I have just been to a specialist maker of small assembly machines who sells through dealers. They need a dust- and drip-proof SCARA robot, a table-top arm with two turning joints, a lift and a wrist, for picking, stacking and pressing parts where there is fine dust and splashing coolant. They expect 500 a year. It is a middle-to-upper-priced product. An unsealed sister is planned and may share parts.

**Work**
- Reach 400 mm, lift stroke 150 mm, payload 4 kg with its centre up to 50 mm below the tool end.
- Hardest swing: 90° at full reach with 4 kg in 0.5 s, once every 2.5 s.
- Lightly loaded, the tool should reach 5 m/s sideways and 1 m/s in the lift.
- Wrist: half a turn in 0.4 s with 0.05 kg m², and at least 300° each way. Shoulder ±115°, elbow ±130°.
- Short downward pushes of 220 N.
- Repeatability ±0.02 mm in the plane.
- The load must not drop when power fails.

**Place**
- IP65. Clean, dry compressed air is at hand.
- At most 950 mm above the table, 25 kg, and a base of 280 × 190 mm with its connectors, before cables are plugged in.
- It stands on a pedestal or at a table's edge, so the tool may go below the mounting face.

**Must fit**
- Four M8 bolts, 95 mm apart along the base and 154 mm across.
- Grippers that clamp on a 16 h7 shaft end with an 11 mm through bore.
- Four 4 mm air tubes and ten signal wires, from base to forearm.
- A separate controller in a dry cabinet: 230 V supply, 500 W of motors in all.

**Service**
Dealers do the repairs at the user's bench. They want to open the arm and reach the drives without unplugging its wiring.

The designer's answer:

**What the hardest moves ask**

I split the reach into 250 mm and 150 mm. A 90° swing in 0.5 s, half speeding up and half slowing down, needs 25 rad/s² and peaks at 6.3 rad/s. I estimate the forearm, with its drives and shaft, at 9.1 kg, centred 335 mm from the shoulder. With 4 kg at 400 mm that gives 9.1 × 0.335² + 4 × 0.4² = 1.7 kg m², or about 1.9 with the first arm and the rotors. The shoulder thus needs 47 N m, and 21 N m as a root mean square over the 2.5 s cycle.

The elbow must drag the forearm along: 25 × (9.1 × 0.085 × 0.335 + 4 × 0.15 × 0.4) plus its own inertia is about 13 N m. The wrist's half turn needs 79 rad/s², so 3.9 N m on the load. The hollow rotor, by estimate 0.00008 kg m² and 31 times as fast, takes 0.00008 × 31² × 79 = 6 N m more, so about 10 N m.

**Four drives and no belts**

A belt would let the wrist's motor stand anywhere. But 0.05 mm of slack on a 40 mm pulley is 0.14°, or 0.12 mm at a point 50 mm off the axis. That is six times the repeatability asked for, and belts shed dust. So each turning joint gets a strain wave reducer on its own axis.

| Axis | Motor | Reduction | Rated / peak | Needed |
|---|---|---|---|---|
| Shoulder | 200 W, 0.64 N m | 50 | 24 / 72 N m | 21 r.m.s., 47 peak |
| Elbow | 150 W, 0.48 N m | 50 | 18 / 44 N m | 13 |
| Wrist | 100 W, 0.32 N m | 30 | 7 / 16 N m | 10 peak |
| Lift | 50 W, 0.16 N m | 12 mm lead | 75 / 220 N | 52 held, 220 pushed |

The reducers pass about three quarters of the motor's torque, the wrist's about seven tenths. At 100 to 1, shoulder and elbow would need over 8,000 rpm for 5 m/s. At 50 to 1 the wrist would need 7,650 rpm, and at 30 to 1 it needs 4,650.

Both arm joints use hat-type units whose crossed roller bearing is the joint's only bearing. Standing loaded at full reach, the shoulder's carries about 49 N m of tilt.

**Lifting beside the shaft**

One shaft cut as both screw and spline would put a second hollow motor in line with the wrist's. That adds about 100 mm and uses up the height limit. Instead, a 12 mm ball screw stands 70 mm behind a 16 mm ball spline shaft, and a bridge joins them. A spring-applied brake holds 0.32 × 2π / 0.012 = 168 N against 52 N of shaft, bridge and payload.

The price is a moment: 220 N × 70 mm = 15.4 N m. There is no rail, so the shaft takes it through two angular contact bearings, back to back on 8 mm spacers. Their load centres lie 27 mm apart, which makes 570 N on each.

With the shaft down, the tool end hangs 297 mm below the middle of the spline nut. The hard swing pulls 75 N on the payload, 26 N m at the nut. I set the limit at 40 N m. Counting only the 14 mm left under the ball tracks, that stresses the shaft to 240 MPa; whether it bears that swing after swing is to be confirmed with its maker, or the limit lowered. Full shoulder speed with 4 kg would give 63 N m, so the controller slows the arm by payload and lift height.

**A wrist motor with a hole through it**

The spline shaft runs through a hollow motor, whose rotor shaft has a 20 mm bore. The reducer hangs below the forearm plate and turns a sleeve that holds the spline nut. The wrist thus turns at any height, with no wires in its way.

**Keeping water off parts that slide and turn**

A lip cannot seal a shaft with ball tracks, so a bellows covers it below the head. A second one, above the head, surrounds the shaft's extension, a plain tube on the bridge. The upper one stands still and the lower one turns with the shaft, so neither twists. Both have a mean diameter of about 48 mm: one takes in what the other gives out, through the rotor shaft. The narrowest way is about 115 mm², where air runs at about 14 m/s when the lift does 1 m/s.

The shoulder, elbow and wrist have outward-facing lip seals with purge air at 0.5 bar behind them. A second seal in each reducer's bearing keeps this air away from the grease. Static joints have O-rings, and the plates and cover have closed-cell gaskets, squeezed from 3 to 2 mm on spacers.

**Wires over the elbow**

A hollow shoulder would hide the cables but needs larger reducers and more seals. I lead all lines for the forearm through one 29 mm conduit, from behind the shoulder to a panel almost over the elbow axis. At each end a tie draws the bundle into a half-open metal tail, so that pull and twist do not reach the plugs. The user's tubes and wires end at that panel.

**Metal and plastic for 500 a year**

The base is a 6063 extrusion, sawn to 188 mm and closed by laser-cut plates. A casting would need the same machining. The first arm is milled from 6061, 24 mm thick; at its 66 mm waist, head and payload cause only about 5 MPa, so stiffness sets the section. The forearm plate is milled too, with the seats of both reducers and motors bored in one set-up. Round pieces are turned, in stainless steel where they carry the exposed lip seals.

The cover is moulded in ABS. Its tool is dear for 500 a year, and may pay, once costed, because the unsealed sister can use the same cover and base profile.

**Order of work, and opening it again**

The shoulder drive goes into the base from above, then the first arm. The head is built on the bench and bolted on from below the elbow. The harness comes made up with its panel and conduit. The rear plate is wired while it stands off on service loops, and the front plate closes last.

For service, the cover's eight screws are taken out, the upper bellows' top clamp is loosened and the shaft's extension screwed out by hand. The panel stays on its own pillars, so the cover lifts, tips back and slides down the conduit with every lead in place.

The shoulder's motor is tied to its reducer by a screw in the hub, which a closed arm would bury until the arm came off. So the arm has a 30 mm opening under its shoulder cap. A tube with two pins, from the dealers' kit, holds the hub, and a hexagon key goes down through the tube to the screw. A plug on the cap fills the opening and keeps the grease below. An O-ring between the opening and the cap's screws stops water that gets past them.

**Against the brief**

- Reach 400 mm, stroke 150 mm: met.
- Payload and hard swing: the drives meet both, and 26 N m stays under the 40 N m limit; the shoulder motor's heat in its closed base is to be worked out, and the moment ratings of the spline nut and of the shoulder's bearing are to be confirmed with their suppliers.
- Sideways speed: met, 6.1 m/s against 5, from 610°/s and 700°/s. Lift: met, 1.1 m/s against 1.
- Wrist: met, 1,020°/s and ±360° against 900°/s and ±300°. Shoulder ±129° and elbow ±144°: met, each by itself; with both near their ends in the same sense, the wrist would strike the rear of the base, so the controller keeps it out of a box round that rear and its plugs. Even within the 115° and 130° asked, the lowered bellows overlaps the foot's rear corners by up to 3 mm, so these corners must be cut back.
- Push of 220 N: the motor's 220 N, on an assumed efficiency, leaves only the 13 N of shaft and bridge in hand, so its losses must be measured or a stronger motor fitted; at full reach it tilts the shoulder upward with 88 N m, less the weight's share, so it is to be tested.
- Repeatability and IP65: to be tested. Coolant: open; its oil would swell the EPDM gaskets, so they need nitrile foam, and cover and bellows a soak test.
- Load held without power: met, 168 N against 52 N.
- Height: met, 845 mm of 950; the lowered tool end lies 100 mm under the mounting face, as allowed. Base: met, about 250 × 170 mm of 280 × 190. Mass: met by estimate, 22.5 kg of 25.
- Bolts (95 × 154 mm), tool end (16 h7, bore 11 mm), user lines (four tubes, ten wires), 230 V and 500 W (200 + 150 + 50 + 100): met.
- Service: met for the three drives under the cover, which are reached with the wiring plugged in; only partly met for the shoulder's. The opening under its cap lets the motor be freed from the reducer's hub with the arm in place; but the motor, once its four flange screws are undone from below, is 133 mm long with its shaft and doesn't pass upright between the earth bar's screw heads and the roof, 130.5 mm apart. The bar must move aside, and the reducer still needs the arm off.
- Price: not costed.

Weak spots remain. The stop posts take an overrun at teaching speed only: the loaded arm at full speed carries about 108 J, and a post yields at perhaps 5 J. The guard must therefore enclose the whole reach. The raised extension sways, by an estimated 1 mm, in 3.5 mm of room. The conduit's life in bending and twist is unproven, and needs a cycling test.

design.py (build123d, millimetres) builds the pieces and their assembly, and ends with product, the parts list, where each made piece names the folder of its shop programs. Its other words: bodies: what moves as one, the first standing still; joins: how the copies of a body hold; joints: a tree, each at 0 in the pose drawn; couples: gears, screws, belts and cables; springs: their two ends; cables: drawn only; order: each copy with the way it comes from, and how far; show: about six seconds of the product at work; stands: false if it is held, hung or bolted down; mounted: what a wall, door or bench holds; edge: stands at a table's edge; yearly: how many are made in a year; spec: the ratings, loads, sizes and flows of such a product; drives: what moves each axis; tools: tool points with their payload; unit: two parts of one bought reducer or screw. Part 1 of 4:

FILE: design.py
"""Dust- and drip-proof SCARA robot: 400 mm reach, 150 mm stroke, 4 kg, no belts."""
import functools
import math
from collections import namedtuple

from build123d import *


# A turned piece: the height where it starts, then (diameter, up to height) outside and inside; (d0, d1) is a cone.
Round = namedtuple("Round", "start outer inner edge", defaults=(0.5,))
# A tapped hole: thread, its depth, and the depth of the core drill.
Tap = namedtuple("Tap", "d deep drilled")
Gear = namedtuple("Gear", "pitch od spline_d spline_h ring_h hat outer_pcd inner_pcd inner_turns spline_seal hat_seal")
# A parallel key to DIN 6885 A, and its depth in the shaft.
Key = namedtuple("Key", "w length deep")
Motor = namedtuple("Motor", "frame pilot spigot pcd screw ear shaft reach stator brake resolver fan key end", defaults=(None, None))
Race = namedtuple("Race", "bore od width")


def ring_of(pcd, turns, centre=(0, 0)):
    return [(centre[0] + pcd / 2 * math.cos(math.radians(a)), centre[1] + pcd / 2 * math.sin(math.radians(a))) for a in turns]


def spaced(count, first=0):
    return [first + 360 * k / count for k in range(count)]


def tan(degrees):
    return math.tan(math.radians(degrees))


# ---------------------------------------------------------------- axes
ARM1, ARM2, STROKE = 250, 150, 150
J1_RANGE, J2_RANGE, R_RANGE = 129, 144, 360
ELBOW_POSE = 22
J1_RATIO, J2_RATIO, R_RATIO, LEAD = 50, 50, 30, 12
SCREW_GAP = 70  # ball screw behind the spline shaft
BASE_H, ARM_LOW, ARM_H, PLATE_LOW, PLATE_H = 196, 220, 24, 260, 16
ARM_TOP, PLATE_TOP = ARM_LOW + ARM_H, PLATE_LOW + PLATE_H
TIP_Z = 50

# ---------------------------------------------------------------- fits and standard parts
FIT, PRESS = 0.03, 0.02  # the one comes off each spigot that enters an H7 bore, the other makes a press fit
PITCH = {2.5: 0.45, 3: 0.5, 4: 0.7, 5: 0.8, 8: 1.25}
CLEAR = {3: 3.4, 4: 4.5, 5: 5.5, 8: 9}
HEAD = {2.5: 4.5, 3: 5.5, 4: 7, 5: 8.5, 8: 13}  # ISO 4762
KEY = {2.5: 2, 3: 2.5, 4: 3, 5: 4, 8: 6}
SINK_D, POCKET_D = 6.8, {3: 6.2, 4: 7.6}  # countersink for ISO 10642 M3; counterbores
CORD, GROOVE_W, GROOVE_DEEP, RING_UNDER, BORE_RING = 1.5, 2.1, 1.2, 2.5, 0.5  # O-rings, squeezed by a fifth; a spigot's, and a bore's, is so much under its size
GASKET_T, GASKET_SQUEEZED = 3, 2  # closed-cell EPDM, squeezed by a third; spacers in the screw holes take the screws' force
PLATE_SPACER, COVER_SPACER, BONDED_SEAL = (8, 4.3, GASKET_SQUEEZED), (5, 3.2, GASKET_SQUEEZED), (7, 4.1, 1)
CLAMP_GAP = 0.3  # left under a cap that clamps a pair of bearings or a resolver
SENSOR_D, SENSOR_PITCH, SENSOR_REACH, SENSOR_CLEAR, SENSOR_TAIL = 4, 0.5, 20, 10, 6
PORT, FITTING_H = Tap(5, 6, 25), 16
SENSOR_PLUG = Round(2.5, [(6.5, 9)], [(SENSOR_D - 2 * PRESS, SENSOR_TAIL), (0, 9)], 0.3)
LUG_T, EARTH_WASHER, EARTH_SEAT_D, EARTH_SEAT_DEEP = 0.8, 0.5, 10, 0.3  # each lug lies on a toothed washer, on a seat that is masked in anodising
DOWEL_D, DOWEL_L, DOWEL_IN = 3, 10, 5
GEAR20 = Gear(50.8, 90, 70, 9.5, 15.5, 3, 84, 62, spaced(12), 54, 73)  # hat-type strain wave units
GEAR17 = Gear(43.2, 80, 60, 8, 14, 3, 74, 54, spaced(8), 46, 64)
GEAR_TURNS, GEAR_PILOT = spaced(12, 15), 2
BEARING_SEAL = 3  # section of each crossed roller bearing's own seal, which runs at the output's speed and keeps the purge air out of the reducer and off the motor's seal
J1_DOWEL, J2_DOWEL = (ring_of(gear.outer_pcd, [180]) for gear in (GEAR20, GEAR17))  # one dowel clocks each unit, so that it bolts on one way only
J1_MOTOR = Motor(60, 50, 3, 70, 5, 7, 14, 30, 75, 0, 28, 0, Key(5, 16, 3), Tap(5, 11, 13))  # standard 60 and 40 mm servo flanges
J2_MOTOR = Motor(40, 30, 2.5, 46, 4, 4, 8, 23, 80, 0, 24, 180, Key(3, 10, 1.8), Tap(3, 7, 8.5))  # servos of this size have a 3 mm key on their 8 mm shaft
Z_MOTOR = Motor(40, 30, 2.5, 46, 4, 4, 8, 18, 42, 26, 22, 0)
MOTOR_TURNS, KEY_END, KEY_PLAY = spaced(4, 45), 2, 0.3
MOTOR_PLUG, BRAKE_PLUG, RESOLVER_PLUG = (6.5, 8), (7, 7), (4.5, 9.5)  # 200 V, 24 V and 7 V: none enters another's socket
SOCKET, PLUG_L, PLUG_IN, SOCKET_GAP = (10.5, 12, 12), 14, 8, 13
ROTOR_BEARING, BRIDGE_BEARING, SCREW_BEARING = Race(25, 37, 7), Race(15, 28, 7), Race(10, 26, 8)  # 6805, 7902A, 7000A


def gear_h(gear):
    return gear.spline_h + gear.ring_h + gear.hat


def bearing_seal(gear):
    return gear.spline_d, gear.spline_d + 2 * BEARING_SEAL, BEARING_SEAL


def groove(d, at, play=FIT):
    """The rows of an O-ring groove that starts at a height on a spigot."""
    return [(d - play, at), (d - 2 * GROOVE_DEEP, at + GROOVE_W)]


# ---------------------------------------------------------------- base
BASE_FRONT, BASE_REAR = -50, 138
BASE_HALF, BASE_SKIRT, FOOT_HALF, FOOT_H = 64, 67, 85, 9  # widths
BASE_SIDE = [(BASE_SKIRT, 51), (BASE_SKIRT + 1, 52), (BASE_SKIRT + 1, 57), (BASE_HALF, 74), (BASE_HALF, BASE_H - 11), (BASE_HALF - 6, BASE_H)]
ROOM_HALF, ROOM_FLOOR, ROOM_ROOF, ROOM_R = 47, 23, 166, 3
FOOT_HOLES = [(x, y) for x in (-30, 65) for y in (-77, 77)]  # four M8 bolts, with flat room for washers of 16
FOOT_DOWELS, FOOT_DOWEL_D, FOOT_DOWEL_DEEP = [(-30, 0), (100, 0)], 6, 10
J1_BORE, CONDUIT_X, CONDUIT_BORE = 90, 107, 32
J1_RING_PCD = 108
J1_RING_BOLTS, BASE_DOWEL, BASE_DOWEL_IN = ring_of(J1_RING_PCD, (45, 90, 135, 225, 270, 315)), ring_of(J1_RING_PCD, [0]), 6.5
CONDUIT_BOLTS = ring_of(47, spaced(4, 45))
# The earth bar lies on the floor, where a driver reaches its two screws through the J1 bore; its clamping screws face the front opening
BAR_X, BAR, BAR_WAY, BAR_WAY_DEEP, BAR_PITCH, BAR_COUNT = -15, (10, 74, 8), 3.5, 6.5, 7, 8
BAR_BOLTS, BAR_WAYS = [(0, y) for y in (-32.5, 32.5)], [(0, BAR_PITCH * (k - (BAR_COUNT - 1) / 2)) for k in range(BAR_COUNT)]
BASE_TAP = Tap(4, 10, 13)
END_T, END_LOW = 6, 3
END_BOLTS = [(y, z) for y in (-56.5, 56.5) for z in (22, 157)]
END_SIDE = [(BASE_SKIRT, END_LOW), (BASE_SKIRT, 57), *BASE_SIDE[3:5], (BASE_HALF - 5.7, BASE_H - 0.5)]
POWER_AT, SIGNAL_AT, USER_AT, VENT_AT, EARTH_AT = (12, 63), (12, 34), (38, 92), (-30, 86), (0, 125)  # rear plate
USER_UNIONS = [(y, z) for z in (51, 32) for y in (-40, -21)]
PURGE_UNIONS = [(-40, 69), (-21, 69), (39, 62)]
MAIN_THREAD, USER_THREAD, VENT_THREAD, UNION_THREAD = (20, 1.5), (16, 1.5), (10, 1), (8, 1)
UNION_L, UNION_H = 18, 14

# ---------------------------------------------------------------- J1
J2_GEAR_Z = PLATE_LOW + GEAR_PILOT
ARM_SINK, SINK_GROOVE = ARM_TOP - (J2_GEAR_Z - gear_h(GEAR17)), 1.3  # both reducers stand so deep in the first arm; an O-ring in each socket's wall keeps water from their screws
J1_GEAR_Z = ARM_LOW + ARM_SINK - gear_h(GEAR20)
J1_FLOOR, J1_RIM, J1_TOP, J1_RING_D, J1_SEAL = 14, 4, 9, 116, (90, 98, 5)
J1_SEAT = J1_GEAR_Z - BASE_H
J1_FLANGE_GROOVES = (-9, J1_RIM + 1.5)
J1_FLANGE = Round(J1_SEAT - J1_FLOOR, [*groove(J1_BORE, J1_FLANGE_GROOVES[0]), (J1_BORE - FIT, 0), (J1_RING_D, J1_RIM), *groove(J1_SEAL[1], J1_FLANGE_GROOVES[1]), (J1_SEAL[1] - FIT, J1_TOP)],
                  [(J1_MOTOR.pilot + 4, J1_SEAT - J1_FLOOR + GROOVE_DEEP), (J1_MOTOR.pilot, J1_SEAT), (GEAR20.spline_d, J1_TOP)])  # inside
J1_MOTOR_TAP, J1_POCKET = Tap(5, 10.3, 11.6), 6
J1_SENSOR_AT, J1_PURGE_AT = ring_of(81, [15])[0], ring_of(79, [-15])[0]
J1_RING_H, J1_SEAL_TOP, J1_RING_SEAT = 18, 12, 9.5
J1_RING = Round(0, [(J1_RING_D, 8), ((J1_RING_D, 103), J1_RING_H)], [(J1_SEAL[1], J1_SEAL_TOP), (GEAR20.od + 1.5, J1_RING_H)])
J1_WEB_Z = J1_MOTOR.reach - J1_FLOOR  # the hub's web lies on the end of the motor's shaft, which sets the cam's depth
J1_HUB = Round(-8, [(26, 0.7), (GEAR20.pitch - 1.6, GEAR20.spline_h - 0.3), (26, J1_WEB_Z + 3)], [(J1_MOTOR.shaft, J1_WEB_Z), (CLEAR[J1_MOTOR.end.d], J1_WEB_Z + 3)])

# ---------------------------------------------------------------- first arm
SHOULDER_R, ELBOW_R = 50, 45
WAIST_HALF = (33, 39)  # narrowest where the wrist housing comes round, which thus stands 2 clear when the elbow's post is down to its steel
WAIST = (-87, -118, -182, -198)  # where the sides start and finish turning in, then out
CAP_H, J1_CAP_D, J2_CAP_D, CAP_GROOVE, CAP_PLAY = 5, 94, 84, 1.4, 0.15
CAP_BOLTS, CAP_TAP, CAP_SEAL, ARM_POCKET = ring_of(44, spaced(3)), Tap(3, 6, 8), 54, 3.5  # an O-ring shuts in the screws of each cap
CAP_PULL = 4  # the caps' holes are tapped one size up: screws of that size jack a cap out of its O-ring
# Through an opening under the J1 cap, a two-pin tube holds the cam's hub while its screw is undone. The cap's plug fills the opening, and an O-ring inside the cap's screws seals it
J1_HATCH_D, J1_HATCH_SEAL, HUB_PINS, HUB_PIN = 30, 34, ring_of(20, [90, 270]), (4, 3)  # pin holes: diameter, depth
J1_CAP = Round(ARM_SINK + CAP_H - ARM_H + 0.5, [(J1_HATCH_D - 1, 0), *groove(J1_CAP_D, CAP_GROOVE, CAP_PLAY), (J1_CAP_D - CAP_PLAY, CAP_H)], [], 0.3)
J2_CAP = Round(0, [*groove(J2_CAP_D, CAP_GROOVE, CAP_PLAY), (J2_CAP_D - CAP_PLAY, CAP_H)], [], 0.3)
J1_POST, J2_POST, POST_D, POST_COLLAR, POST_L, POST_CORE = 97, 84, 18, 8, 46, 14  # the posts meet the base and the first arm just past the ranges
POST_TAP = Tap(8, 16.5, 20.5)
J1_SPARES, J2_SPARES = ring_of(2 * J1_POST, (162, 198)), ring_of(2 * J2_POST, (156, 204))  # plugged holes for posts that shorten the travel; they are no safety limit
POST_BUSH = Round(-POST_L, [(POST_CORE, -POST_COLLAR), (POST_D, 0)], [(8.5, 0)])
POST_SLEEVE = Round(0, [(POST_D, POST_L - POST_COLLAR)], [(POST_CORE - 0.3, POST_L - POST_COLLAR)])

# ---------------------------------------------------------------- cover; heights count from its rim
PLATE_LIP = 6
RIM_Z = PLATE_LOW + PLATE_LIP + GASKET_SQUEEZED
COVER_WALL, COVER_HALF, COVER_NOSE, COVER_REAR = 3, 44, -194.5, 40
NOSE_R, REAR_R, BLENDS, SIDE_LEAN, DRAFT = 30, 12, (2.8, 1), 2.2, 1  # blends outside and inside
DECK_H, TOWER_H, TOWER_FRONT, TOWER_REAR = 162, 394, -103.5, -54
CREASE, CREASE_STEP = [(-106.5, 250), (-116, 180), (-137, 137), (-163, 100), (-183, 76), (-200, 61)], 1.8
SHOULDER = [(40, -192, 28), (120, -190.5, 27), (190, -188.5, 25.5), (262, -185, 23.5), (322, -179.5, 22), (350, -176, 21)]  # height, front, corner
SHOULDER_H, SHOULDER_SLOPE = 328, 16
COLLAR_D, COLLAR_H, COLLAR_HOLE, COLLAR_PCD, COLLAR_TURNS = 45, 335, 27.4, 31, spaced(4, 45)
BEAD, BEAD_H, BEAD_R, BEAD_GROOVE = 5.5, 11, 4, (0.2, 2.8, 7.5)  # the groove cores the bead from below
RIM_LINE = COVER_HALF + 1.3
COVER_BOLTS = [(x, s * y) for x, y in ((-186.6, 36.1), (-112, RIM_LINE), (-58, RIM_LINE), (23, RIM_LINE)) for s in (-1, 1)]
INSERT_D, INSERT_L, INSERT_HOLE, BOSS_L = 4, 4, 7, 10

# ---------------------------------------------------------------- forearm plate and J2
SCREW_X = SCREW_GAP - ARM2
PLATE_GROW, PLATE_INSET = 5, COVER_WALL + 0.8
GEAR_PASS, J2_FLANGE_D, J2_FLANGE_H, J2_FLANGE_GROOVE, J2_POCKET = 44, 63, 7, -5.6, 3  # the ways for the wave generators centre the motors
# The plate has its own screws into the circular spline, sunk under the flange, and the flange its own into the plate: motor, flange and cam lift out, and the head stays on its reducer
J2_SPLINE_POCKET, J2_FLANGE_BOLTS = 3.3, ring_of(GEAR17.inner_pcd, (67.5, 112.5, 247.5, 292.5))
J2_FLANGE = Round(-J2_FLANGE_H - 1.8, [(GEAR_PASS - FIT, -J2_FLANGE_H), *groove(J2_FLANGE_D, J2_FLANGE_GROOVE, CAP_PLAY), (J2_FLANGE_D - CAP_PLAY, 0)], [(J2_MOTOR.pilot, -GROOVE_DEEP), (J2_MOTOR.pilot + 4, 0)], 0.3)
J2_RING_D, J2_RING_H, J2_WEB, J2_SEAL, J2_SEAL_TOP = 90, 15, 3.8, (80, 86, 4), -9.5
J2_RING = Round(-J2_RING_H, [((J2_RING_D - 2, J2_RING_D), -11), (J2_RING_D, 0)], [(J2_SEAL[1], J2_SEAL_TOP), (GEAR17.od + 2, -J2_WEB), (GEAR17.spline_d, 0)], 0.3)
J2_RING_BOLTS, J2_RING_POCKET = ring_of(GEAR17.outer_pcd, (60, 120, 240, 300)), 3.5  # the ring centres itself on the circular spline, and is then screwed tight from above
J2_SENSOR_AT, J2_PURGE_AT = ring_of(GEAR17.outer_pcd, [195])[0], ring_of(76, [160])[0]
J2_WEB_Z = J2_MOTOR.reach - PLATE_H + GEAR_PILOT
J2_HUB = Round(-5.5, [(18, 0.7), (GEAR17.pitch - 1.6, GEAR17.spline_h - 0.3), (18, J2_WEB_Z + 2.5)], [(J2_MOTOR.shaft, J2_WEB_Z), (CLEAR[J2_MOTOR.end.d], J2_WEB_Z + 2.5)])
FACE_SEAL = 83  # O-rings under the plate, at the elbow ring and the wrist housing
PILLARS, PILLAR_AF, PILLAR_DEEP, PLATE_TAP = [(x, y) for x in (-40, 25.5) for y in (-25.5, 25.5)], 7, 14, Tap(4, 9.5, 12)
FOREARM_EARTH = (-46, 0)

# ---------------------------------------------------------------- user panel and conduit
PANEL_FLANGE, PANEL_H, PANEL_FRONT, PANEL_REAR, PANEL_HALF, PANEL_R = 4, 18, -45, 30, 30, 5
PANEL_GASKET_T, PANEL_SQUEEZED = 6, 4  # thick, since the plastic cover grows and strays against the steel pillars
PANEL_Z = RIM_Z + DECK_H - COVER_WALL - PANEL_SQUEEZED - PANEL_FLANGE
PANEL_LEDGE, WINDOW_PLAY = 3.6, 0.4
STUB_X, PANEL_USER_AT, PANEL_UNIONS = 9, (-31, 0), [(x, y) for y in (-23.5, 23.5) for x in (-22, -6)]
STUB_THREAD, CUFF_THREAD, CONDUIT_D, CONDUIT_WAY, CUFF_D, CUFF_H, CUFF_IN = (30, 1.5), (32, 1.5), 29, 25, 38, 41, 10
STUB_H, SHOULDER_SEAL = 33, 33  # an O-ring under the stub
FOOT_D, FOOT_BOSS_H, FOOT_SCREW_Z, FOOT_WAIST = 58, 20, 14, (54, 8, 12)  # waist: diameter, from, to
# Flange and stub each end in a tail, half cut away. A rubber sleeve wraps the bundle there, and a tie, set to 60 N, draws it into the tail:
# this holds about 150 N and 1.4 N m, so that twist and pull stay in the conduit and reach no plug
HARNESS_D, BUNDLE_D, WRAP_D, WRAP_L = 23, 19, 22, 45
TAIL_D, TAIL_LIP, TAIL_CUT, TIE_SEAT, TIE_GROOVE = 27, 1.5, 8.5, 25.6, 5.2
TIE_W, TIE_T, TIE_BITE = 4.8, 1.3, 0.3
STUB_END, STUB_THREAD_Z, FOOT_END, FOOT_SPIGOT, FOOT_GROOVE = -25, (-14, -3), -40, -7, -5


def tail(start, to):
    """The rows of a tail, with the tie's groove behind a lip."""
    return [(TAIL_D, start + TAIL_LIP), (TIE_SEAT, start + TAIL_LIP + TIE_GROOVE), (TAIL_D, to)]


STUB = Round(STUB_END, [*tail(STUB_END, STUB_THREAD_Z[0]), (STUB_THREAD[0], STUB_THREAD_Z[1]), (STUB_THREAD[0] - 2.5, 0), (39, STUB_H)],
             [(WRAP_D, STUB_H - 15), (CUFF_THREAD[0] + 0.5, STUB_H - 11.5), (CUFF_THREAD[0], STUB_H)], 0.8)
CONDUIT_FOOT = Round(FOOT_END, [*tail(FOOT_END, FOOT_SPIGOT), *groove(CONDUIT_BORE, FOOT_GROOVE), (CONDUIT_BORE - FIT, 0), (FOOT_D, FOOT_WAIST[1]), FOOT_WAIST[::2], (FOOT_D, FOOT_BOSS_H)],
                     [(WRAP_D, FOOT_BOSS_H - 15), (CUFF_THREAD[0] + 0.5, FOOT_BOSS_H - 11.5), (CUFF_THREAD[0], FOOT_BOSS_H)], 0.8)
ARCH = [(104, 322, 3), (77, 459, 19), (-3, 579, 50), (-120, 632, 90), (-216, 585, 143)]  # conduit: x, z, lean from upright

# ---------------------------------------------------------------- R: hollow motor, reducer and sleeve
R_GEAR_Z = PLATE_LOW + GEAR_PILOT - gear_h(GEAR17)
R_LONG_TURNS = GEAR_TURNS[1::3]
R_GEAR_BOLTS = ring_of(GEAR17.outer_pcd, [a for a in GEAR_TURNS if a not in R_LONG_TURNS])
WRIST_BOLTS, R_PURGE_AT, R_POCKET = ring_of(GEAR17.outer_pcd, R_LONG_TURNS), (GEAR17.outer_pcd / 2, 0), 4
R_CASE_D, R_CASE_H, R_FOOT, R_FLAT = 62, 62, 5, 28.5
R_NOTCH = 8  # the wrist housing's screws go in through notches in the motor's foot
STATOR_D, STATOR_BORE, STATOR_Z, STATOR_H, WINDING_H, ROTOR_BORE = 50, 35, 18, 30, 5, 27
R_LOW_BEARING, R_HIGH_BEARING, COIL_R, COIL = -1, 60, 20.6, (3, 5.5)
# Two light lips on the cam's hardened hub, one above the cam and one below it, and an O-ring under the housing keep the grease in
MOTOR_SEAL, MOTOR_SEAL_Z, R_CASE_SEAL = (28, 38, 7), -3, 48
R_CASE = Round(MOTOR_SEAL_Z - MOTOR_SEAL[2] - 0.5, [(GEAR_PASS - FIT, 0), (78, R_FOOT), (R_CASE_D, R_CASE_H)],
               [(MOTOR_SEAL[1], MOTOR_SEAL_Z), (33, R_LOW_BEARING), (ROTOR_BEARING.od, 8), (STATOR_D - 2.4, STATOR_Z), (STATOR_D, R_CASE_H)])
R_FOOT_BOLTS, R_CAP_BOLTS, R_CAP_TAP = ring_of(70, (60, 120, 240, 300)), ring_of(56, spaced(4, 45)), Tap(3, 9, 11.5)
R_CAP_H, RESOLVER_D, RESOLVER_Z, RESOLVER_H, RESOLVER_ROTOR, RESOLVER_BORE = 20, 44, 11, 8, 30, 23
WAVE_OD, WAVE_ID, WAVE_T, WAVE_H, WAVE_PRESS = 36.6, 30.7, 0.5, 2, 0.2  # the upper bearing slides in the cap, and a wave washer presses on it
R_CAP_SHOULDER = R_HIGH_BEARING - R_CASE_H + ROTOR_BEARING.width + WAVE_H
R_CAP = Round(-3, [(STATOR_D - FIT, 0), (R_CASE_D, R_CAP_H)], [(ROTOR_BEARING.od, R_CAP_SHOULDER), (33, 9), (RESOLVER_D - 3, RESOLVER_Z), (RESOLVER_D, R_CAP_H)])
R_LID_H, R_SENSOR_Z, R_SOCKET_Z, R_CAP_SOCKET_Z = 24, 20, 56, RESOLVER_Z + RESOLVER_H / 2
# Winding and resolver come wired to their flanged sockets. The leads go down slots that are open to the rims, and two screws then fix and clock each socket
LEAD_SLOT, SOCKET_FLANGE, SOCKET_NECK, SOCKET_BOLTS = 8, (1.5, 25, 10), 1.5, (-9.2, 9.2)
R_CASE_WALL, R_CAP_WALL = R_FLAT - STATOR_D / 2, R_FLAT - RESOLVER_D / 2
SLOT_PAST, SOCKET_TAP_PAST = 1, 3.5  # so much deeper than the wall, slot and threads are through its curve
R_LID_Z = R_CASE_H + R_CAP_H + CLAMP_GAP  # the lid stands on the resolver's stator alone, so that its four screws clamp this
R_LID = Round(RESOLVER_Z + RESOLVER_H - R_CAP_H - CLAMP_GAP, [(RESOLVER_D - FIT, 0), (R_CASE_D, R_LID_H)], [(RESOLVER_D - 4, R_SENSOR_Z - 5), (22, R_LID_H)], 0.3)
# The cam is an ellipse, drawn round, and enters a flexspline by its open end only; so R's goes on from below, and its set screw stands under the circular spline, where a key reaches it
R_HUB_D, R_HUB_H, R_HUB_SCREW_Z, R_HUB_SEAT, R_BOSS_D, R_BORE = 24, 35, -2, -4.5, 33, 20
R_SHAFT_END, R_SHAFT_FLAT = R_CASE_H + R_CAP_H, R_GEAR_Z + R_HUB_SCREW_Z - PLATE_TOP
# The rotor shaft is of carbon steel, since it carries a part of the magnets' flux behind the rotor's thin ring
R_SHAFT = Round(R_GEAR_Z + R_HUB_SEAT - PLATE_TOP, [(R_HUB_D - 0.01, R_GEAR_Z + R_HUB_H - PLATE_TOP), (ROTOR_BEARING.bore - 0.4, R_LOW_BEARING), (ROTOR_BEARING.bore + PRESS / 2, R_LOW_BEARING + ROTOR_BEARING.width), (28, STATOR_Z - 2),
                                           (ROTOR_BORE - FIT, R_HIGH_BEARING), (ROTOR_BEARING.bore + PRESS / 2, R_HIGH_BEARING + ROTOR_BEARING.width), (ROTOR_BEARING.bore - 0.4, R_CASE_H + RESOLVER_Z), (RESOLVER_BORE - FIT, R_SHAFT_END)], [(R_BORE, R_SHAFT_END)], 0.3)
GREASE_SEAL, WRIST_SEAL, TOP_SEAL = (28, 35, 4), (42, 49, 4), (14, 20, 4)
R_HUB = Round(-8.5, [((GREASE_SEAL[0] - 1, GREASE_SEAL[0]), -7), (GREASE_SEAL[0], R_HUB_SEAT), (R_BOSS_D, 0.7), (GEAR17.pitch - 1.6, GEAR17.spline_h - 0.3),
                     (MOTOR_SEAL[0], R_HUB_H - 1.5), ((MOTOR_SEAL[0], MOTOR_SEAL[0] - 1), R_HUB_H)], [(R_BORE, R_HUB_SEAT), (R_HUB_D, R_HUB_H)], 0.3)
NUT_D, NUT_L, NUT_TOP, SLEEVE_FLANGE, SLEEVE_THREAD = 31, 50, -15, 7, (41, 1)  # ball spline nut, size 16
# The lower bellows breathes into the head through the sleeve ring's holes, five flutes beside the nut, the breather ring's slots and the rotor shaft: 115 mm2 at the narrowest, 1 kPa at full speed
FLUTE_W, FLUTE_TO, FLUTE_TURNS, BREATHER_H, BREATHER_SLOT, BREATHER_HOLES, BREATHER_HOLE_D = 8, 18.3, spaced(6)[1:], 4.5, (12, 2.5), ring_of(36, spaced(8)), 5
BREATHER = Round(0, [(NUT_D - 0.1, BREATHER_H)], [(24, BREATHER_H)], 0.3)
SLEEVE = Round(NUT_TOP - NUT_L + 3, [(SLEEVE_THREAD[0], -56), (SLEEVE_THREAD[0] - 1.6, -54), (WRIST_SEAL[0], -SLEEVE_FLANGE), (64, GEAR_PILOT)],
               [(NUT_D, NUT_TOP - 4), (NUT_D + 7, NUT_TOP + BREATHER_SLOT[1]), (NUT_D, NUT_TOP + BREATHER_H), (27, -9), (GREASE_SEAL[1], 0), (GEAR17.spline_d, GEAR_PILOT)])
NUT_KEY, NUT_KEY_Z = Key(4, 16, 2.5), -42
KEY_FLOOR = NUT_D / 2 - NUT_KEY.deep
SLEEVE_SLOTS = [(0, NUT_KEY.w, KEY_FLOOR + NUT_KEY.w + KEY_PLAY), *[(turn, FLUTE_W, FLUTE_TO) for turn in FLUTE_TURNS]]
WRIST_D, WRIST_BARREL, WRIST_CONE, WRIST_L, WRIST_NECK, WRIST_SHELF = 88, -37, -71, -76, 53, -15.5
WRIST = Round(WRIST_L, [(WRIST_NECK, WRIST_CONE), ((WRIST_NECK, WRIST_D), WRIST_BARREL), (WRIST_D, 0)],
              [(WRIST_SEAL[1], WRIST_CONE), (44.5, -67), ((44.5, 67), -43), (67, WRIST_SHELF), (GEAR17.od, 0)])
WRIST_TAP = Tap(3, 9, 12)

# ---------------------------------------------------------------- Z: motor stand, screw and bridge
STAND_L, STAND_H, STAND_ROOF, STAND_IN, STAND_OUT, STAND_TOE, STAND_FOOT = 44, 102, 10, 22, 29, 39, 8
STAND_BOLTS, STAND_DOWELS = [(x, y) for x in (-14, 14) for y in (-34, 34)], [(-7, -34), (-7, 34)]
STAND_TOP = PLATE_TOP + STAND_H
BLOCK_D, BLOCK_FLAT, BLOCK_FLANGE, BLOCK_SEAT, BLOCK_WINDOW = 42, 21.5, 7, 27, (5.6, 16, 12)  # window: y, z, diameter
BLOCK_H = BLOCK_SEAT + 2 * SCREW_BEARING.width - CLAMP_GAP
BLOCK = Round(-3, [(Z_MOTOR.pilot - FIT, 0), (60, BLOCK_FLANGE), (BLOCK_D, BLOCK_H)], [(SCREW_BEARING.od - 3, BLOCK_SEAT), (SCREW_BEARING.od, BLOCK_H)])
BLOCK_BOLTS, BLOCK_CAP_BOLTS, BLOCK_TAP = [(x, y) for x in (-8, 8) for y in (-24.5, 24.5)], ring_of(34, spaced(4, 45)), Tap(3, 7.5, 10)
BLOCK_CAP_H, SCREW_COLLAR, SCREW_THREAD_L = 4, 14, 6.5
BLOCK_CAP = Round(0, [(BLOCK_D, BLOCK_CAP_H)], [(SCREW_BEARING.od - 3, 1), (SCREW_COLLAR + 1, BLOCK_CAP_H)], 0.3)
SCREW_Z = STAND_TOP + BLOCK_SEAT + 2 * SCREW_BEARING.width  # the screw's shoulder
COUPLING_D, COUPLING_L, COUPLING_Z, COUPLING_SCREW = 20, 22, STAND_TOP - 2, (6.6, 4.5, 2.5)
SCREW_D, DAMPER_D, DAMPER_H, OVERTRAVEL = 12, 26, 6, 1
DAMPER = Round(0, [(DAMPER_D, DAMPER_H)], [(SCREW_COLLAR + 1, DAMPER_H)])  # the lower stop
BALL_NUT_D, BALL_NUT_L, BALL_FLANGE, BALL_NUT_BOLTS = 24, 38, (42, 30, 6), ring_of(33, (55, 125, 235, 305))
BALL_NUT_Z = SCREW_Z + BLOCK_CAP_H + DAMPER_H + OVERTRAVEL + STROKE + BALL_FLANGE[2]
SCREW_TOP = BALL_NUT_Z + BALL_NUT_L + OVERTRAVEL + DAMPER_H
BRIDGE_Z, BRIDGE_W, BRIDGE_SEAT, BRIDGE_REAR, BRIDGE_DECK, BRIDGE_PILOT = 540, 44, 3, 86, 11, 2  # the upper bearing stands proud and centres the cap
# The bridge's bearings stand back to back on spacers, preloaded, with their load centres 27 apart to take the moment of the screw's offset
SPACER_H, ABUTMENT = 8, (21, BRIDGE_BEARING.bore, 1.5)  # a hardened, sharp-cornered support washer, DIN 988, lies between them and the shaft's step
INNER_SPACER = Round(0, [(19, SPACER_H)], [(BRIDGE_BEARING.bore + 0.1, SPACER_H)], 0.3)
OUTER_SPACER = Round(0, [(BRIDGE_BEARING.od - 0.1, SPACER_H)], [(24, SPACER_H)], 0.3)
BRIDGE_PAIR_Z = BRIDGE_Z + BRIDGE_SEAT
BRIDGE_CAP_Z = BRIDGE_PAIR_Z + 2 * BRIDGE_BEARING.width + SPACER_H
BRIDGE_NOSE = BRIDGE_CAP_Z - BRIDGE_PILOT - BRIDGE_Z
BRIDGE_UNDER = BALL_NUT_Z - BRIDGE_Z
BRIDGE_H = BRIDGE_UNDER + BRIDGE_DECK
BRIDGE_STEPS, BRIDGE_RISER = [(29, BRIDGE_NOSE), (43, BRIDGE_H - 4)], 47
BRIDGE_BOLTS = ring_of(36, spaced(4, 45))
# The extension screws out from outside when the cover is to come off. Its nose seals in an O-ring, and its thread is greased and takes no locker: it goes in by hand, at 3 N m,
# which puts 11 N m on the spline nut. A nylon-tipped screw, set on the bench to 0.5 N m of drag, keeps it from working loose
LOCK_Z = 21
SET_SCREW_NYLON_D = 3  # thread, major diameter
SET_SCREW_NYLON_L = 6  # length with the tip
SET_SCREW_NYLON_PITCH = 0.5  # thread pitch, coarse
SET_SCREW_NYLON_KEY = 1.5  # hexagon socket, across flats
SET_SCREW_NYLON_SOCKET = 1.8  # socket depth
SET_SCREW_NYLON_TIP = 1.5  # tip diameter
SET_SCREW_NYLON_OUT = 0.75  # how far the tip stands out
SET_SCREW_NYLON_IN = 0.8  # how deep the tip sits in the screw
TUBE_THREAD, TUBE_THREAD_L, TUBE_BORE, TUBE_SEAT, TUBE_NOSE_D, TUBE_NOSE_L = (18, 1), 14, 12, 15, 16, 2.5
BRIDGE_CAP_D, BRIDGE_CAP_FLANGE, BRIDGE_CAP_H, SHAFT_THREAD_L, SHAFT_END = 29, 4, 25, 6.5, 12
BRIDGE_CAP = Round(CLAMP_GAP - BRIDGE_PILOT, [(BRIDGE_W, BRIDGE_CAP_FLANGE), (BRIDGE_CAP_D, BRIDGE_CAP_H)],
                   [(BRIDGE_BEARING.od, 0), (24.5, 7), (TOP_SEAL[1], SHAFT_END), (15, SHAFT_END + 1), (TUBE_BORE, TUBE_SEAT), (TUBE_NOSE_D + 2 * GROOVE_DEEP, TUBE_SEAT + TUBE_NOSE_L), (TUBE_THREAD[0], BRIDGE_CAP_H)])
SHAFT_D, SHAFT_BORE, GROOVE_R, GROOVE_TURN = 16, 11, 1.4, 60  # tool end 16 h7, bore 11
SHAFT_GROOVES = (128, BRIDGE_CAP_Z + SHAFT_THREAD_L)  # the ball tracks run out at the top, through journal and thread, so that the nut slides on there; the O-ring's land below stays round
# R's homing mark: at its sensor's height, with the shaft raised, two of the three lands are ground down to the tracks' floor. The sensor switches at 0.8, and sees the third at 0.5 and all else at 1.5
HOME_Z, HOME_L, HOME_NECK = PLATE_TOP + R_LID_Z + R_SENSOR_Z, 10, 13.9

# ---------------------------------------------------------------- bellows and their rings
CUFF_SEAT, BIG_SEAT, CUFF_WALL, CUFF_L, CUFF_STRETCH, BAND_W = 38, 50, 1.5, 12, 0.3, 9
TOP_Z, TOP_CAP_H, PLUG_THREAD = 845, 28, (12, 1.5)
TOP_FLATS, TOP_FLAT_H, TOP_SEAT = 36, 10, 12  # the flats hold the cap while its plug is turned
TUBE_Z = BRIDGE_CAP_Z + TUBE_SEAT
TUBE_L = TOP_Z - TOP_CAP_H + TOP_SEAT - TUBE_Z
TUBE = Round(0, [(TUBE_NOSE_D, TUBE_NOSE_L), (TUBE_THREAD[0], TUBE_L)], [(TUBE_BORE, TUBE_L)])
TOP_CAP = Round(0, [(CUFF_SEAT, TOP_CAP_H)], [(TUBE_THREAD[0], 9.5), (TUBE_THREAD[0] + 0.4, TOP_SEAT), (PLUG_THREAD[0], TOP_CAP_H - 4), (19, TOP_CAP_H)], 0.8)
# The cover ring is screwed from above, inside the bellows, to a tapped ring under the collar; its bore leaves the extension 3.5 of room to swing
COLLAR_Z, COLLAR_LIP, COLLAR_WAY, COLLAR_SEAL, COLLAR_NUT_H = RIM_Z + COLLAR_H, 3, 25, 37, 4
COLLAR_BOLTS, COVER_RING_H = ring_of(COLLAR_PCD, COLLAR_TURNS), COLLAR_LIP + CUFF_L
COVER_RING = Round(-2.5, [(COLLAR_HOLE - 0.4, 0), (COLLAR_D - 1, COLLAR_LIP), (CUFF_SEAT, COVER_RING_H)], [(COLLAR_WAY, COVER_RING_H)], 0.3)
COVER_RING_NUT = Round(0, [(37.5, COLLAR_NUT_H)], [(COLLAR_WAY, COLLAR_NUT_H)], 0.3)
UNION_Z = R_GEAR_Z + NUT_TOP - NUT_L
SLEEVE_RING = Round(-5, [(BIG_SEAT, 7), (BIG_SEAT + 4, 10.8)], [(18, 0), (SLEEVE_THREAD[0] + 0.4, 2.5), (SLEEVE_THREAD[0], 10.8)])
STOP_Z, STOP_D, STOP_H, SHAFT_RING_SEAT, SHAFT_RING_SCREW, SHAFT_RING_GROOVE = 92, 33, 13, 8, 3, 12
SHAFT_RING = Round(0, [(28, SHAFT_RING_SEAT - 2), (CUFF_SEAT + 4, SHAFT_RING_SEAT), (CUFF_SEAT, SHAFT_RING_SEAT + CUFF_L)],
                   [(SHAFT_D, SHAFT_RING_GROOVE), (SHAFT_D + 2 * GROOVE_DEEP, SHAFT_RING_GROOVE + GROOVE_W), (SHAFT_D, SHAFT_RING_SEAT + CUFF_L)])
UPPER_FOLDS = (COLLAR_Z + COVER_RING_H, TOP_Z - TOP_CAP_H)
LOWER_FOLDS = (STOP_Z + STOP_H + SHAFT_RING_SEAT + CUFF_L, UNION_Z + SLEEVE_RING.start)
UPPER_D, UPPER_COUNT, LOWER_D, LOWER_COUNT, FILM = 54, 34, 65, 17, 0.5
UPPER_BORE, LOWER_BORE = 42, 32  # so both sweep nearly the same volume, and the one takes in what the other blows out
# The upper stop stands on the shaft ring, over the stop collar, and meets the sleeve ring, which turns with it; it guides the folds too
SHAFT_DAMPER_H = LOWER_FOLDS[1] - LOWER_FOLDS[0] - OVERTRAVEL
SHAFT_DAMPER = Round(0, [(28, SHAFT_DAMPER_H)], [(SHAFT_D + 0.5, SHAFT_DAMPER_H)])

UP = (Align.CENTER, Align.CENTER, Align.MIN)
DOWN = (Align.CENTER, Align.CENTER, Align.MAX)
ALONG_X, ALONG_Y = (0, 90, 0), (-90, 0, 0)


# ================================================================ features that many pieces share
def corners(start, rows):
    points = []
    for d, to in rows:
        first, last = d if isinstance(d, tuple) else (d, d)
        points += [p for p in ((first / 2, start), (last / 2, to)) if not points or math.dist(p, points[-1]) > 1e-6]
        start = to
    return points


def outline(piece):
    """A turned piece's half section as (radius, height): up the outside, down the inside. Edges are chamfered, but for those of narrow grooves."""
    end = piece.outer[-1][1]
    loop = corners(piece.start, piece.outer) + corners(piece.start, piece.inner or [(0, end)])[::-1]
    at = lambda k: Vector(*loop[k % len(loop)])
    turn = lambda k: (at(k) - at(k - 1)).normalized().cross((at(k + 1) - at(k)).normalized()).Z
    points = []
    for k, (r, z) in enumerate(loop):
        back, on = at(k - 1) - at(k), at(k + 1) - at(k)
        at_groove = any(turn(k + s) < 0 and turn(k + 2 * s) < 0 for s in (-1, 1))
        size = min(piece.edge, 0.35 * back.length, 0.35 * on.length)
        if r and turn(k) > 0.9 and not at_groove and size > 0.15:
            points += [(p.X, p.Y) for p in (at(k) + back.normalized() * round(size, 1), at(k) + on.normalized() * round(size, 1))]
        else:
            points.append((r, z))
    return points


def section(piece):
    with BuildSketch(Plane.XZ) as half:
        Polygon(*(outline(piece) if isinstance(piece, Round) else piece), align=None)
    return half.sketch


def holes(spots, z, d, deep, way=-1):
    """Holes from a face at height z; way is -1 from above and 1 from below."""
    with Locations(*[(x, y, z) for x, y in spots]):
        Cylinder(d / 2, deep, align=DOWN if way < 0 else UP, mode=Mode.SUBTRACT)


def tapped(spots, z, tap, way=-1):
    holes(spots, z, tap.d, tap.deep, way)
    holes(spots, z, tap.d - PITCH[tap.d], tap.drilled, way)


def countersunk(spots, z, deep, d=CLEAR[3]):
    holes(spots, z, d, deep)
    with Locations(*[(x, y, z) for x, y in spots]):
        Cone(d / 2, SINK_D / 2, (SINK_D - d) / 2, align=DOWN, mode=Mode.SUBTRACT)


def seat(spot, z, d, deep, way=-1, lead=0.5):
    """A bore with a lead-in at its mouth."""
    holes([spot], z, d, deep, way)
    with Locations(Location((*spot, z), (90 - 90 * way, 0, 0))):
        Cone(d / 2 + lead, d / 2, lead, align=UP, mode=Mode.SUBTRACT)


def cross_hole(x, z, d, deep, y=0):
    """A hole along -x, from a face at x."""
    with Locations(Location((x, y, z), ALONG_X)):
        Cylinder(d / 2, deep, align=DOWN, mode=Mode.SUBTRACT)


def flat_at(x, low=-100, high=100):
    with Locations((x, 0, low)):
        Box(40, 120, high - low, align=(Align.MIN, Align.CENTER, Align.MIN), mode=Mode.SUBTRACT)


def face_groove(spot, z, bore, way=-1):
    """For an O-ring of that bore."""
    middle = (bore + CORD) / 2
    with BuildPart(mode=Mode.PRIVATE) as ring:
        Cylinder(middle + GROOVE_W / 2, GROOVE_DEEP, align=DOWN if way < 0 else UP)
        Hole(middle - GROOVE_W / 2)
    with Locations((*spot, z)):
        add(ring.part, mode=Mode.SUBTRACT)


def sealed_socket(spot, z, d, way=-1):
    """A reducer's seat in the first arm, with an O-ring groove in its wall."""
    seat(spot, z, d, ARM_SINK, way)
    holes([spot], z + way * SINK_GROOVE, d + 2 * GROOVE_DEEP, GROOVE_W, way)


def dowel_holes(spots, z, way=-1, deep=DOWEL_IN):
    holes(spots, z, DOWEL_D - PRESS, deep + 1, way)


def keyway(key, d, z):
    """In a shaft of that diameter, about a height."""
    with BuildSketch(Plane.YZ.offset(d / 2 - key.deep)) as slot:
        with Locations((0, z)):
            SlotOverall(key.length, key.w, rotation=90)
    extrude(slot.sketch, key.w, mode=Mode.SUBTRACT)


def sensor_hole(spot, z, way):
    holes([spot], z, SENSOR_D, SENSOR_REACH, way)
    holes([spot], z, CLEAR[4], SENSOR_CLEAR, way)


def socket_seat(z, wall):
    """In the R motor's flat: a slot for the leads, open to the rim above, and a tapped hole on each side of it."""
    with BuildSketch(Plane.YZ.offset(R_FLAT)) as slot:
        with Locations((0, z + LEAD_SLOT)):
            SlotCenterToCenter(2 * LEAD_SLOT, LEAD_SLOT, rotation=90)
    extrude(slot.sketch, -wall - SLOT_PAST, mode=Mode.SUBTRACT)
    for y in SOCKET_BOLTS:
        cross_hole(R_FLAT, z, 3, wall + SOCKET_TAP_PAST, y)


def open_tail(end):
    """Cuts away the front half of a tail, where the tie bears on the harness."""
    with Locations((0, 0, end)):
        Box(TAIL_D, 2 * TAIL_D, TAIL_CUT, align=(Align.MAX, Align.CENTER, Align.MIN), mode=Mode.SUBTRACT)


def both_sides(side):
    return [*side, *[(-y, z) for y, z in reversed(side)]]


def shifted(spots, x):
    return [(a + x, b) for a, b in spots]


def turned(piece):
    with BuildPart() as part:
        revolve(section(piece), Axis.Z)
    return part.part


def tube(od, bore, length, edge=0.3):
    return turned(Round(0, [(od, length)], [(bore, length)], edge))


# ================================================================ made pieces: base
def base_profile(stock=0):
    """The extruded section, with stock on its sole and top."""
    side = [(FOOT_HALF, -stock), (FOOT_HALF, FOOT_H - 1), (FOOT_HALF - 1, FOOT_H), (BASE_SKIRT + 1, FOOT_H), (BASE_SKIRT, FOOT_H + 1), *BASE_SIDE]
    return both_sides(side + [(BASE_SIDE[-1][0], BASE_H + stock)] * bool(stock))


def base_room():
    with BuildSketch() as room:
        with Locations((0, (ROOM_FLOOR + ROOM_ROOF) / 2)):
            RectangleRounded(2 * ROOM_HALF, ROOM_ROOF - ROOM_FLOOR, ROOM_R)
    return room.sketch


def make_base_body():
    with BuildPart() as base:
        with BuildSketch(Plane.YZ.offset(BASE_FRONT)):
            Polygon(*base_profile(), align=None)
            add(base_room(), mode=Mode.SUBTRACT)
        extrude(amount=BASE_REAR - BASE_FRONT)
        seat((0, 0), BASE_H, J1_BORE, BASE_H - ROOM_ROOF + 1, lead=0.8)
        seat((CONDUIT_X, 0), BASE_H, CONDUIT_BORE, BASE_H - ROOM_ROOF + 1, lead=0.8)
        tapped(J1_RING_BOLTS + shifted(CONDUIT_BOLTS, CONDUIT_X), BASE_H, BASE_TAP)
        holes(FOOT_HOLES, 0, CLEAR[8], FOOT_H + 1, 1)
        dowel_holes(BASE_DOWEL, BASE_H, deep=BASE_DOWEL_IN)
        tapped(shifted(BAR_BOLTS, BAR_X), ROOM_FLOOR, BASE_TAP)
        holes(FOOT_DOWELS, 0, FOOT_DOWEL_D, FOOT_DOWEL_DEEP, 1)
        for x, turn in ((BASE_FRONT, 90), (BASE_REAR, -90)):
            with Locations(*[Location((x, y, z), (0, turn, 0)) for y, z in END_BOLTS]):
                Cylinder(BASE_TAP.d / 2, BASE_TAP.deep, align=UP, mode=Mode.SUBTRACT)
                Cylinder((BASE_TAP.d - PITCH[4]) / 2, BASE_TAP.drilled, align=UP, mode=Mode.SUBTRACT)
    return base.part


def end_outline():
    with BuildSketch() as end:
        Polygon(*both_sides(END_SIDE), align=None)
        fillet(end.vertices().group_by(Axis.Y)[0], 2)
        with Locations(*END_BOLTS):
            Circle(CLEAR[4] / 2, mode=Mode.SUBTRACT)
    return end.sketch


def make_front_plate():
    with BuildPart() as plate:
        extrude(end_outline(), END_T)
    return plate.part


def make_rear_plate():
    with BuildPart() as plate:
        extrude(end_outline(), END_T)
        holes([POWER_AT, SIGNAL_AT], END_T, MAIN_THREAD[0], END_T)
        holes([USER_AT], END_T, USER_THREAD[0], END_T)
        holes([VENT_AT], END_T, VENT_THREAD[0], END_T)
        holes(USER_UNIONS + PURGE_UNIONS, END_T, UNION_THREAD[0], END_T)
        holes([EARTH_AT], END_T, 4, END_T)
        holes([EARTH_AT], 0, EARTH_SEAT_D, EARTH_SEAT_DEEP, 1)
    return plate.part


def make_plate_gasket():
    with BuildPart() as gasket:
        with BuildSketch():
            add(end_outline())
            add(base_room(), mode=Mode.SUBTRACT)
            with Locations(*END_BOLTS):
                Circle(PLATE_SPACER[0] / 2 - 0.5, mode=Mode.SUBTRACT)
        extrude(amount=GASKET_T)
    return gasket.part

def make_j1_motor_flange():
    under = J1_FLANGE.start
    with BuildPart() as flange:
        revolve(section(J1_FLANGE), Axis.Z)
        holes(J1_RING_BOLTS, 0, CLEAR[4], J1_RIM, 1)
        holes(BASE_DOWEL, 0, DOWEL_D, J1_RIM, 1)
        holes(ring_of(GEAR20.inner_pcd, GEAR20.inner_turns), under, CLEAR[3], J1_FLOOR, 1)
        holes(ring_of(GEAR20.inner_pcd, GEAR20.inner_turns), under, POCKET_D[3], J1_POCKET, 1)
        tapped(ring_of(J1_MOTOR.pcd, MOTOR_TURNS), under, J1_MOTOR_TAP, 1)
        sensor_hole(J1_SENSOR_AT, under, 1)
        tapped([J1_PURGE_AT], under, PORT, 1)
    return flange.part


def make_j1_seal_ring():
    with BuildPart() as ring:
        revolve(section(J1_RING), Axis.Z)
        holes(J1_RING_BOLTS, J1_RING_H, CLEAR[4], J1_RING_H)
        holes(J1_RING_BOLTS, J1_RING_H, POCKET_D[4], J1_RING_H - J1_RING_SEAT)
    return ring.part


def make_conduit_flange():
    with BuildPart() as flange:
        revolve(section(CONDUIT_FOOT), Axis.Z)
        holes(CONDUIT_BOLTS, FOOT_BOSS_H, CLEAR[4], FOOT_BOSS_H)
        holes(CONDUIT_BOLTS, FOOT_BOSS_H, POCKET_D[4], FOOT_BOSS_H - FOOT_SCREW_Z)
        open_tail(FOOT_END)
    return flange.part


# ================================================================ made pieces: first arm
def arm_outline():
    side = [(0, SHOULDER_R), *zip(WAIST, (SHOULDER_R, *WAIST_HALF, ELBOW_R)), (-ARM1, ELBOW_R)]
    with BuildSketch() as plan:
        with BuildLine():
            for s in (1, -1):
                Polyline(*[(x, s * y) for x, y in side])
            ThreePointArc((0, SHOULDER_R), (SHOULDER_R, 0), (0, -SHOULDER_R))
            ThreePointArc((-ARM1, ELBOW_R), (-ARM1 - ELBOW_R, 0), (-ARM1, -ELBOW_R))
        make_face()
        fillet(plan.vertices().filter_by_position(Axis.X, WAIST[-1] - 1, WAIST[0] + 1), 30)
    return plan.sketch


def make_first_arm():
    elbow = (-ARM1, 0)
    with BuildPart() as arm:
        extrude(arm_outline(), ARM_H)
        chamfer(arm.edges().group_by(Axis.Z)[0] + arm.edges().group_by(Axis.Z)[-1], 0.5)
        sealed_socket((0, 0), 0, GEAR20.od, 1)
        dowel_holes(J1_DOWEL, ARM_SINK, 1)
        seat((0, 0), ARM_H, J1_CAP_D, CAP_H)
        holes(ring_of(GEAR20.outer_pcd, GEAR_TURNS), ARM_H, CLEAR[3], ARM_H)
        holes(ring_of(GEAR20.outer_pcd, GEAR_TURNS), ARM_H, POCKET_D[3], CAP_H + ARM_POCKET)
        tapped(CAP_BOLTS, ARM_H - CAP_H, CAP_TAP)
        face_groove((0, 0), ARM_H - CAP_H, CAP_SEAL)
        face_groove((0, 0), ARM_H - CAP_H, J1_HATCH_SEAL)
        holes([(0, 0)], ARM_H - CAP_H, J1_HATCH_D, ARM_H - CAP_H)
        sealed_socket(elbow, ARM_H, GEAR17.od)
        dowel_holes(shifted(J2_DOWEL, -ARM1), ARM_H - ARM_SINK)
        seat(elbow, 0, J2_CAP_D, CAP_H, 1)
        holes(ring_of(GEAR17.outer_pcd, GEAR_TURNS, elbow), 0, CLEAR[3], ARM_H, 1)
        holes(ring_of(GEAR17.outer_pcd, GEAR_TURNS, elbow), 0, POCKET_D[3], CAP_H + ARM_POCKET, 1)
        tapped(shifted(CAP_BOLTS, -ARM1), CAP_H, CAP_TAP, 1)
        face_groove(elbow, CAP_H, CAP_SEAL, 1)
        tapped([(-J1_POST, 0), *J1_SPARES], 0, POST_TAP, 1)
    return arm.part


def arm_cap(piece):
    with BuildPart() as cap:
        revolve(section(piece), Axis.Z)
        countersunk(CAP_BOLTS, CAP_H, CAP_H, CAP_PULL)
    return cap.part


def make_j1_cap():
    return arm_cap(J1_CAP)


def make_j2_cap():
    return arm_cap(J2_CAP)


def make_stop_bush():
    return turned(POST_BUSH)


def make_stop_sleeve():
    return turned(POST_SLEEVE)


# ================================================================ made pieces: forearm
def hull(grow):
    """The cover's outline at its rim, grown all round."""
    nose, rear = COVER_NOSE - grow, COVER_REAR + grow
    with BuildSketch() as plan:
        with Locations(((nose + rear) / 2, 0)):
            Rectangle(rear - nose, 2 * (COVER_HALF + grow))
        fillet(plan.vertices().group_by(Axis.X)[0], NOSE_R + grow)
        fillet(plan.vertices().group_by(Axis.X)[-1], REAR_R + grow)
    return plan.sketch


def make_forearm_plate():
    elbow, wrist = (0, 0), (-ARM2, 0)
    with BuildPart() as plate:
        extrude(hull(PLATE_GROW), PLATE_LIP)
        extrude(hull(-PLATE_INSET), PLATE_H)
        chamfer(plate.edges().group_by(Axis.Z)[0] + plate.edges().group_by(Axis.Z)[-1], 0.5)
        holes(COVER_BOLTS, 0, CLEAR[3], PLATE_LIP, 1)
        seat(elbow, PLATE_H, J2_FLANGE_D, J2_FLANGE_H)
        for spot, top, pilot in ((elbow, PLATE_H - J2_FLANGE_H, GEAR17.spline_d), (wrist, PLATE_H, GEAR17.od)):
            seat(spot, top, GEAR_PASS, top, lead=0.3)
            seat(spot, 0, pilot, GEAR_PILOT, 1, 0.3)
            face_groove(spot, 0, FACE_SEAL, 1)
        holes(ring_of(GEAR17.inner_pcd, GEAR17.inner_turns), PLATE_H, CLEAR[3], PLATE_H)
        holes(ring_of(GEAR17.inner_pcd, GEAR17.inner_turns), PLATE_H, POCKET_D[3], J2_FLANGE_H + J2_SPLINE_POCKET)
        holes(J2_FLANGE_BOLTS, PLATE_H, 3, PLATE_H)
        holes(J2_RING_BOLTS, PLATE_H, CLEAR[3], PLATE_H)
        holes(J2_RING_BOLTS, PLATE_H, POCKET_D[3], J2_RING_POCKET)
        sensor_hole(J2_SENSOR_AT, PLATE_H, -1)
        tapped([J2_PURGE_AT], PLATE_H, PORT)
        holes(shifted(R_GEAR_BOLTS + WRIST_BOLTS, -ARM2), PLATE_H, CLEAR[3], PLATE_H)
        holes(shifted(R_GEAR_BOLTS + WRIST_BOLTS, -ARM2), PLATE_H, POCKET_D[3], R_POCKET)
        tapped(shifted(R_FOOT_BOLTS, -ARM2), PLATE_H, R_CAP_TAP)
        face_groove(wrist, PLATE_H, R_CASE_SEAL)
        tapped(shifted([R_PURGE_AT], -ARM2), PLATE_H, PORT)
        tapped(PILLARS + shifted(STAND_BOLTS, SCREW_X) + [FOREARM_EARTH], PLATE_H, PLATE_TAP)
        holes([FOREARM_EARTH], PLATE_H, EARTH_SEAT_D, EARTH_SEAT_DEEP)
        dowel_holes(shifted(STAND_DOWELS, SCREW_X), PLATE_H)
        dowel_holes(shifted(J2_DOWEL, -ARM2), GEAR_PILOT, 1)
        holes([(-J2_POST, 0), *J2_SPARES], 0, POST_TAP.d, PLATE_H, 1)
    return plate.part


def make_j2_motor_flange():
    with BuildPart() as flange:
        revolve(section(J2_FLANGE), Axis.Z)
        holes(J2_FLANGE_BOLTS, 0, CLEAR[3], J2_FLANGE_H)
        holes(J2_FLANGE_BOLTS, 0, POCKET_D[3], J2_POCKET)
        holes(ring_of(J2_MOTOR.pcd, MOTOR_TURNS), 0, J2_MOTOR.screw, -J2_FLANGE.start)
    return flange.part


def make_j2_seal_ring():
    with BuildPart() as ring:
        revolve(section(J2_RING), Axis.Z)
        holes(J2_RING_BOLTS, 0, 3, J2_WEB)
        holes([J2_SENSOR_AT, J2_PURGE_AT], 0, CLEAR[4], J2_WEB)
    return ring.part


def make_r_motor_housing():
    with BuildPart() as case:
        revolve(section(R_CASE), Axis.Z)
        flat_at(R_FLAT)
        holes(R_FOOT_BOLTS, R_FOOT, CLEAR[3], R_FOOT)
        with BuildSketch() as notches:
            with PolarLocations((GEAR17.outer_pcd + R_NOTCH) / 2, len(R_LONG_TURNS), R_LONG_TURNS[0]):
                SlotCenterToCenter(R_NOTCH, R_NOTCH)
        extrude(notches.sketch, R_FOOT, mode=Mode.SUBTRACT)
        tapped(R_CAP_BOLTS, R_CASE_H, R_CAP_TAP)
        socket_seat(R_SOCKET_Z, R_CASE_WALL)
    return case.part


def make_r_motor_cap():
    with BuildPart() as cap:
        revolve(section(R_CAP), Axis.Z)
        flat_at(R_FLAT)
        holes(R_CAP_BOLTS, R_CAP_H, CLEAR[3], R_CAP_H)
        socket_seat(R_CAP_SOCKET_Z, R_CAP_WALL)
    return cap.part


def make_resolver_lid():
    with BuildPart() as lid:
        revolve(section(R_LID), Axis.Z)
        flat_at(R_FLAT)
        holes(R_CAP_BOLTS, R_LID_H, CLEAR[3], R_LID_H)
        cross_hole(R_FLAT, R_SENSOR_Z, SENSOR_D, R_FLAT)
        cross_hole(R_FLAT, R_SENSOR_Z, CLEAR[4], SENSOR_CLEAR)
    return lid.part


def make_r_rotor_shaft():
    with BuildPart() as shaft:
        revolve(section(R_SHAFT), Axis.Z)
        flat_at(R_HUB_D / 2 - 0.5, R_SHAFT_FLAT - 3, R_SHAFT_FLAT + 3)
    return shaft.part


def make_output_sleeve():
    with BuildPart() as sleeve:
        revolve(section(SLEEVE), Axis.Z)
        holes(ring_of(GEAR17.inner_pcd, GEAR17.inner_turns), 0, CLEAR[3], SLEEVE_FLANGE)
        for turn, width, to in SLEEVE_SLOTS:
            with Locations(Location((0, 0, SLEEVE.start), (0, 0, turn))):
                Box(to, width, SLEEVE.inner[0][1] - SLEEVE.start, align=(Align.MIN, Align.CENTER, Align.MIN), mode=Mode.SUBTRACT)
    return sleeve.part


def make_breather_ring():
    with BuildPart() as ring:
        revolve(section(BREATHER), Axis.Z)
        for turn in (0, 90):
            Box(BREATHER_SLOT[0], 2 * NUT_D, BREATHER_SLOT[1], rotation=(0, 0, turn), align=UP, mode=Mode.SUBTRACT)
    return ring.part


def make_wrist_housing():
    with BuildPart() as housing:
        revolve(section(WRIST), Axis.Z)
        tapped(WRIST_BOLTS, WRIST_SHELF, WRIST_TAP)
    return housing.part


def stand_outline():
    side = [(STAND_IN, STAND_H - STAND_ROOF), (STAND_IN, 0), (STAND_TOE, 0), (STAND_TOE, STAND_FOOT), (STAND_OUT, STAND_FOOT), (STAND_OUT, STAND_H)]
    with BuildSketch(Plane.YZ) as arch:
        Polygon(*both_sides(side), align=None)
    return arch.sketch
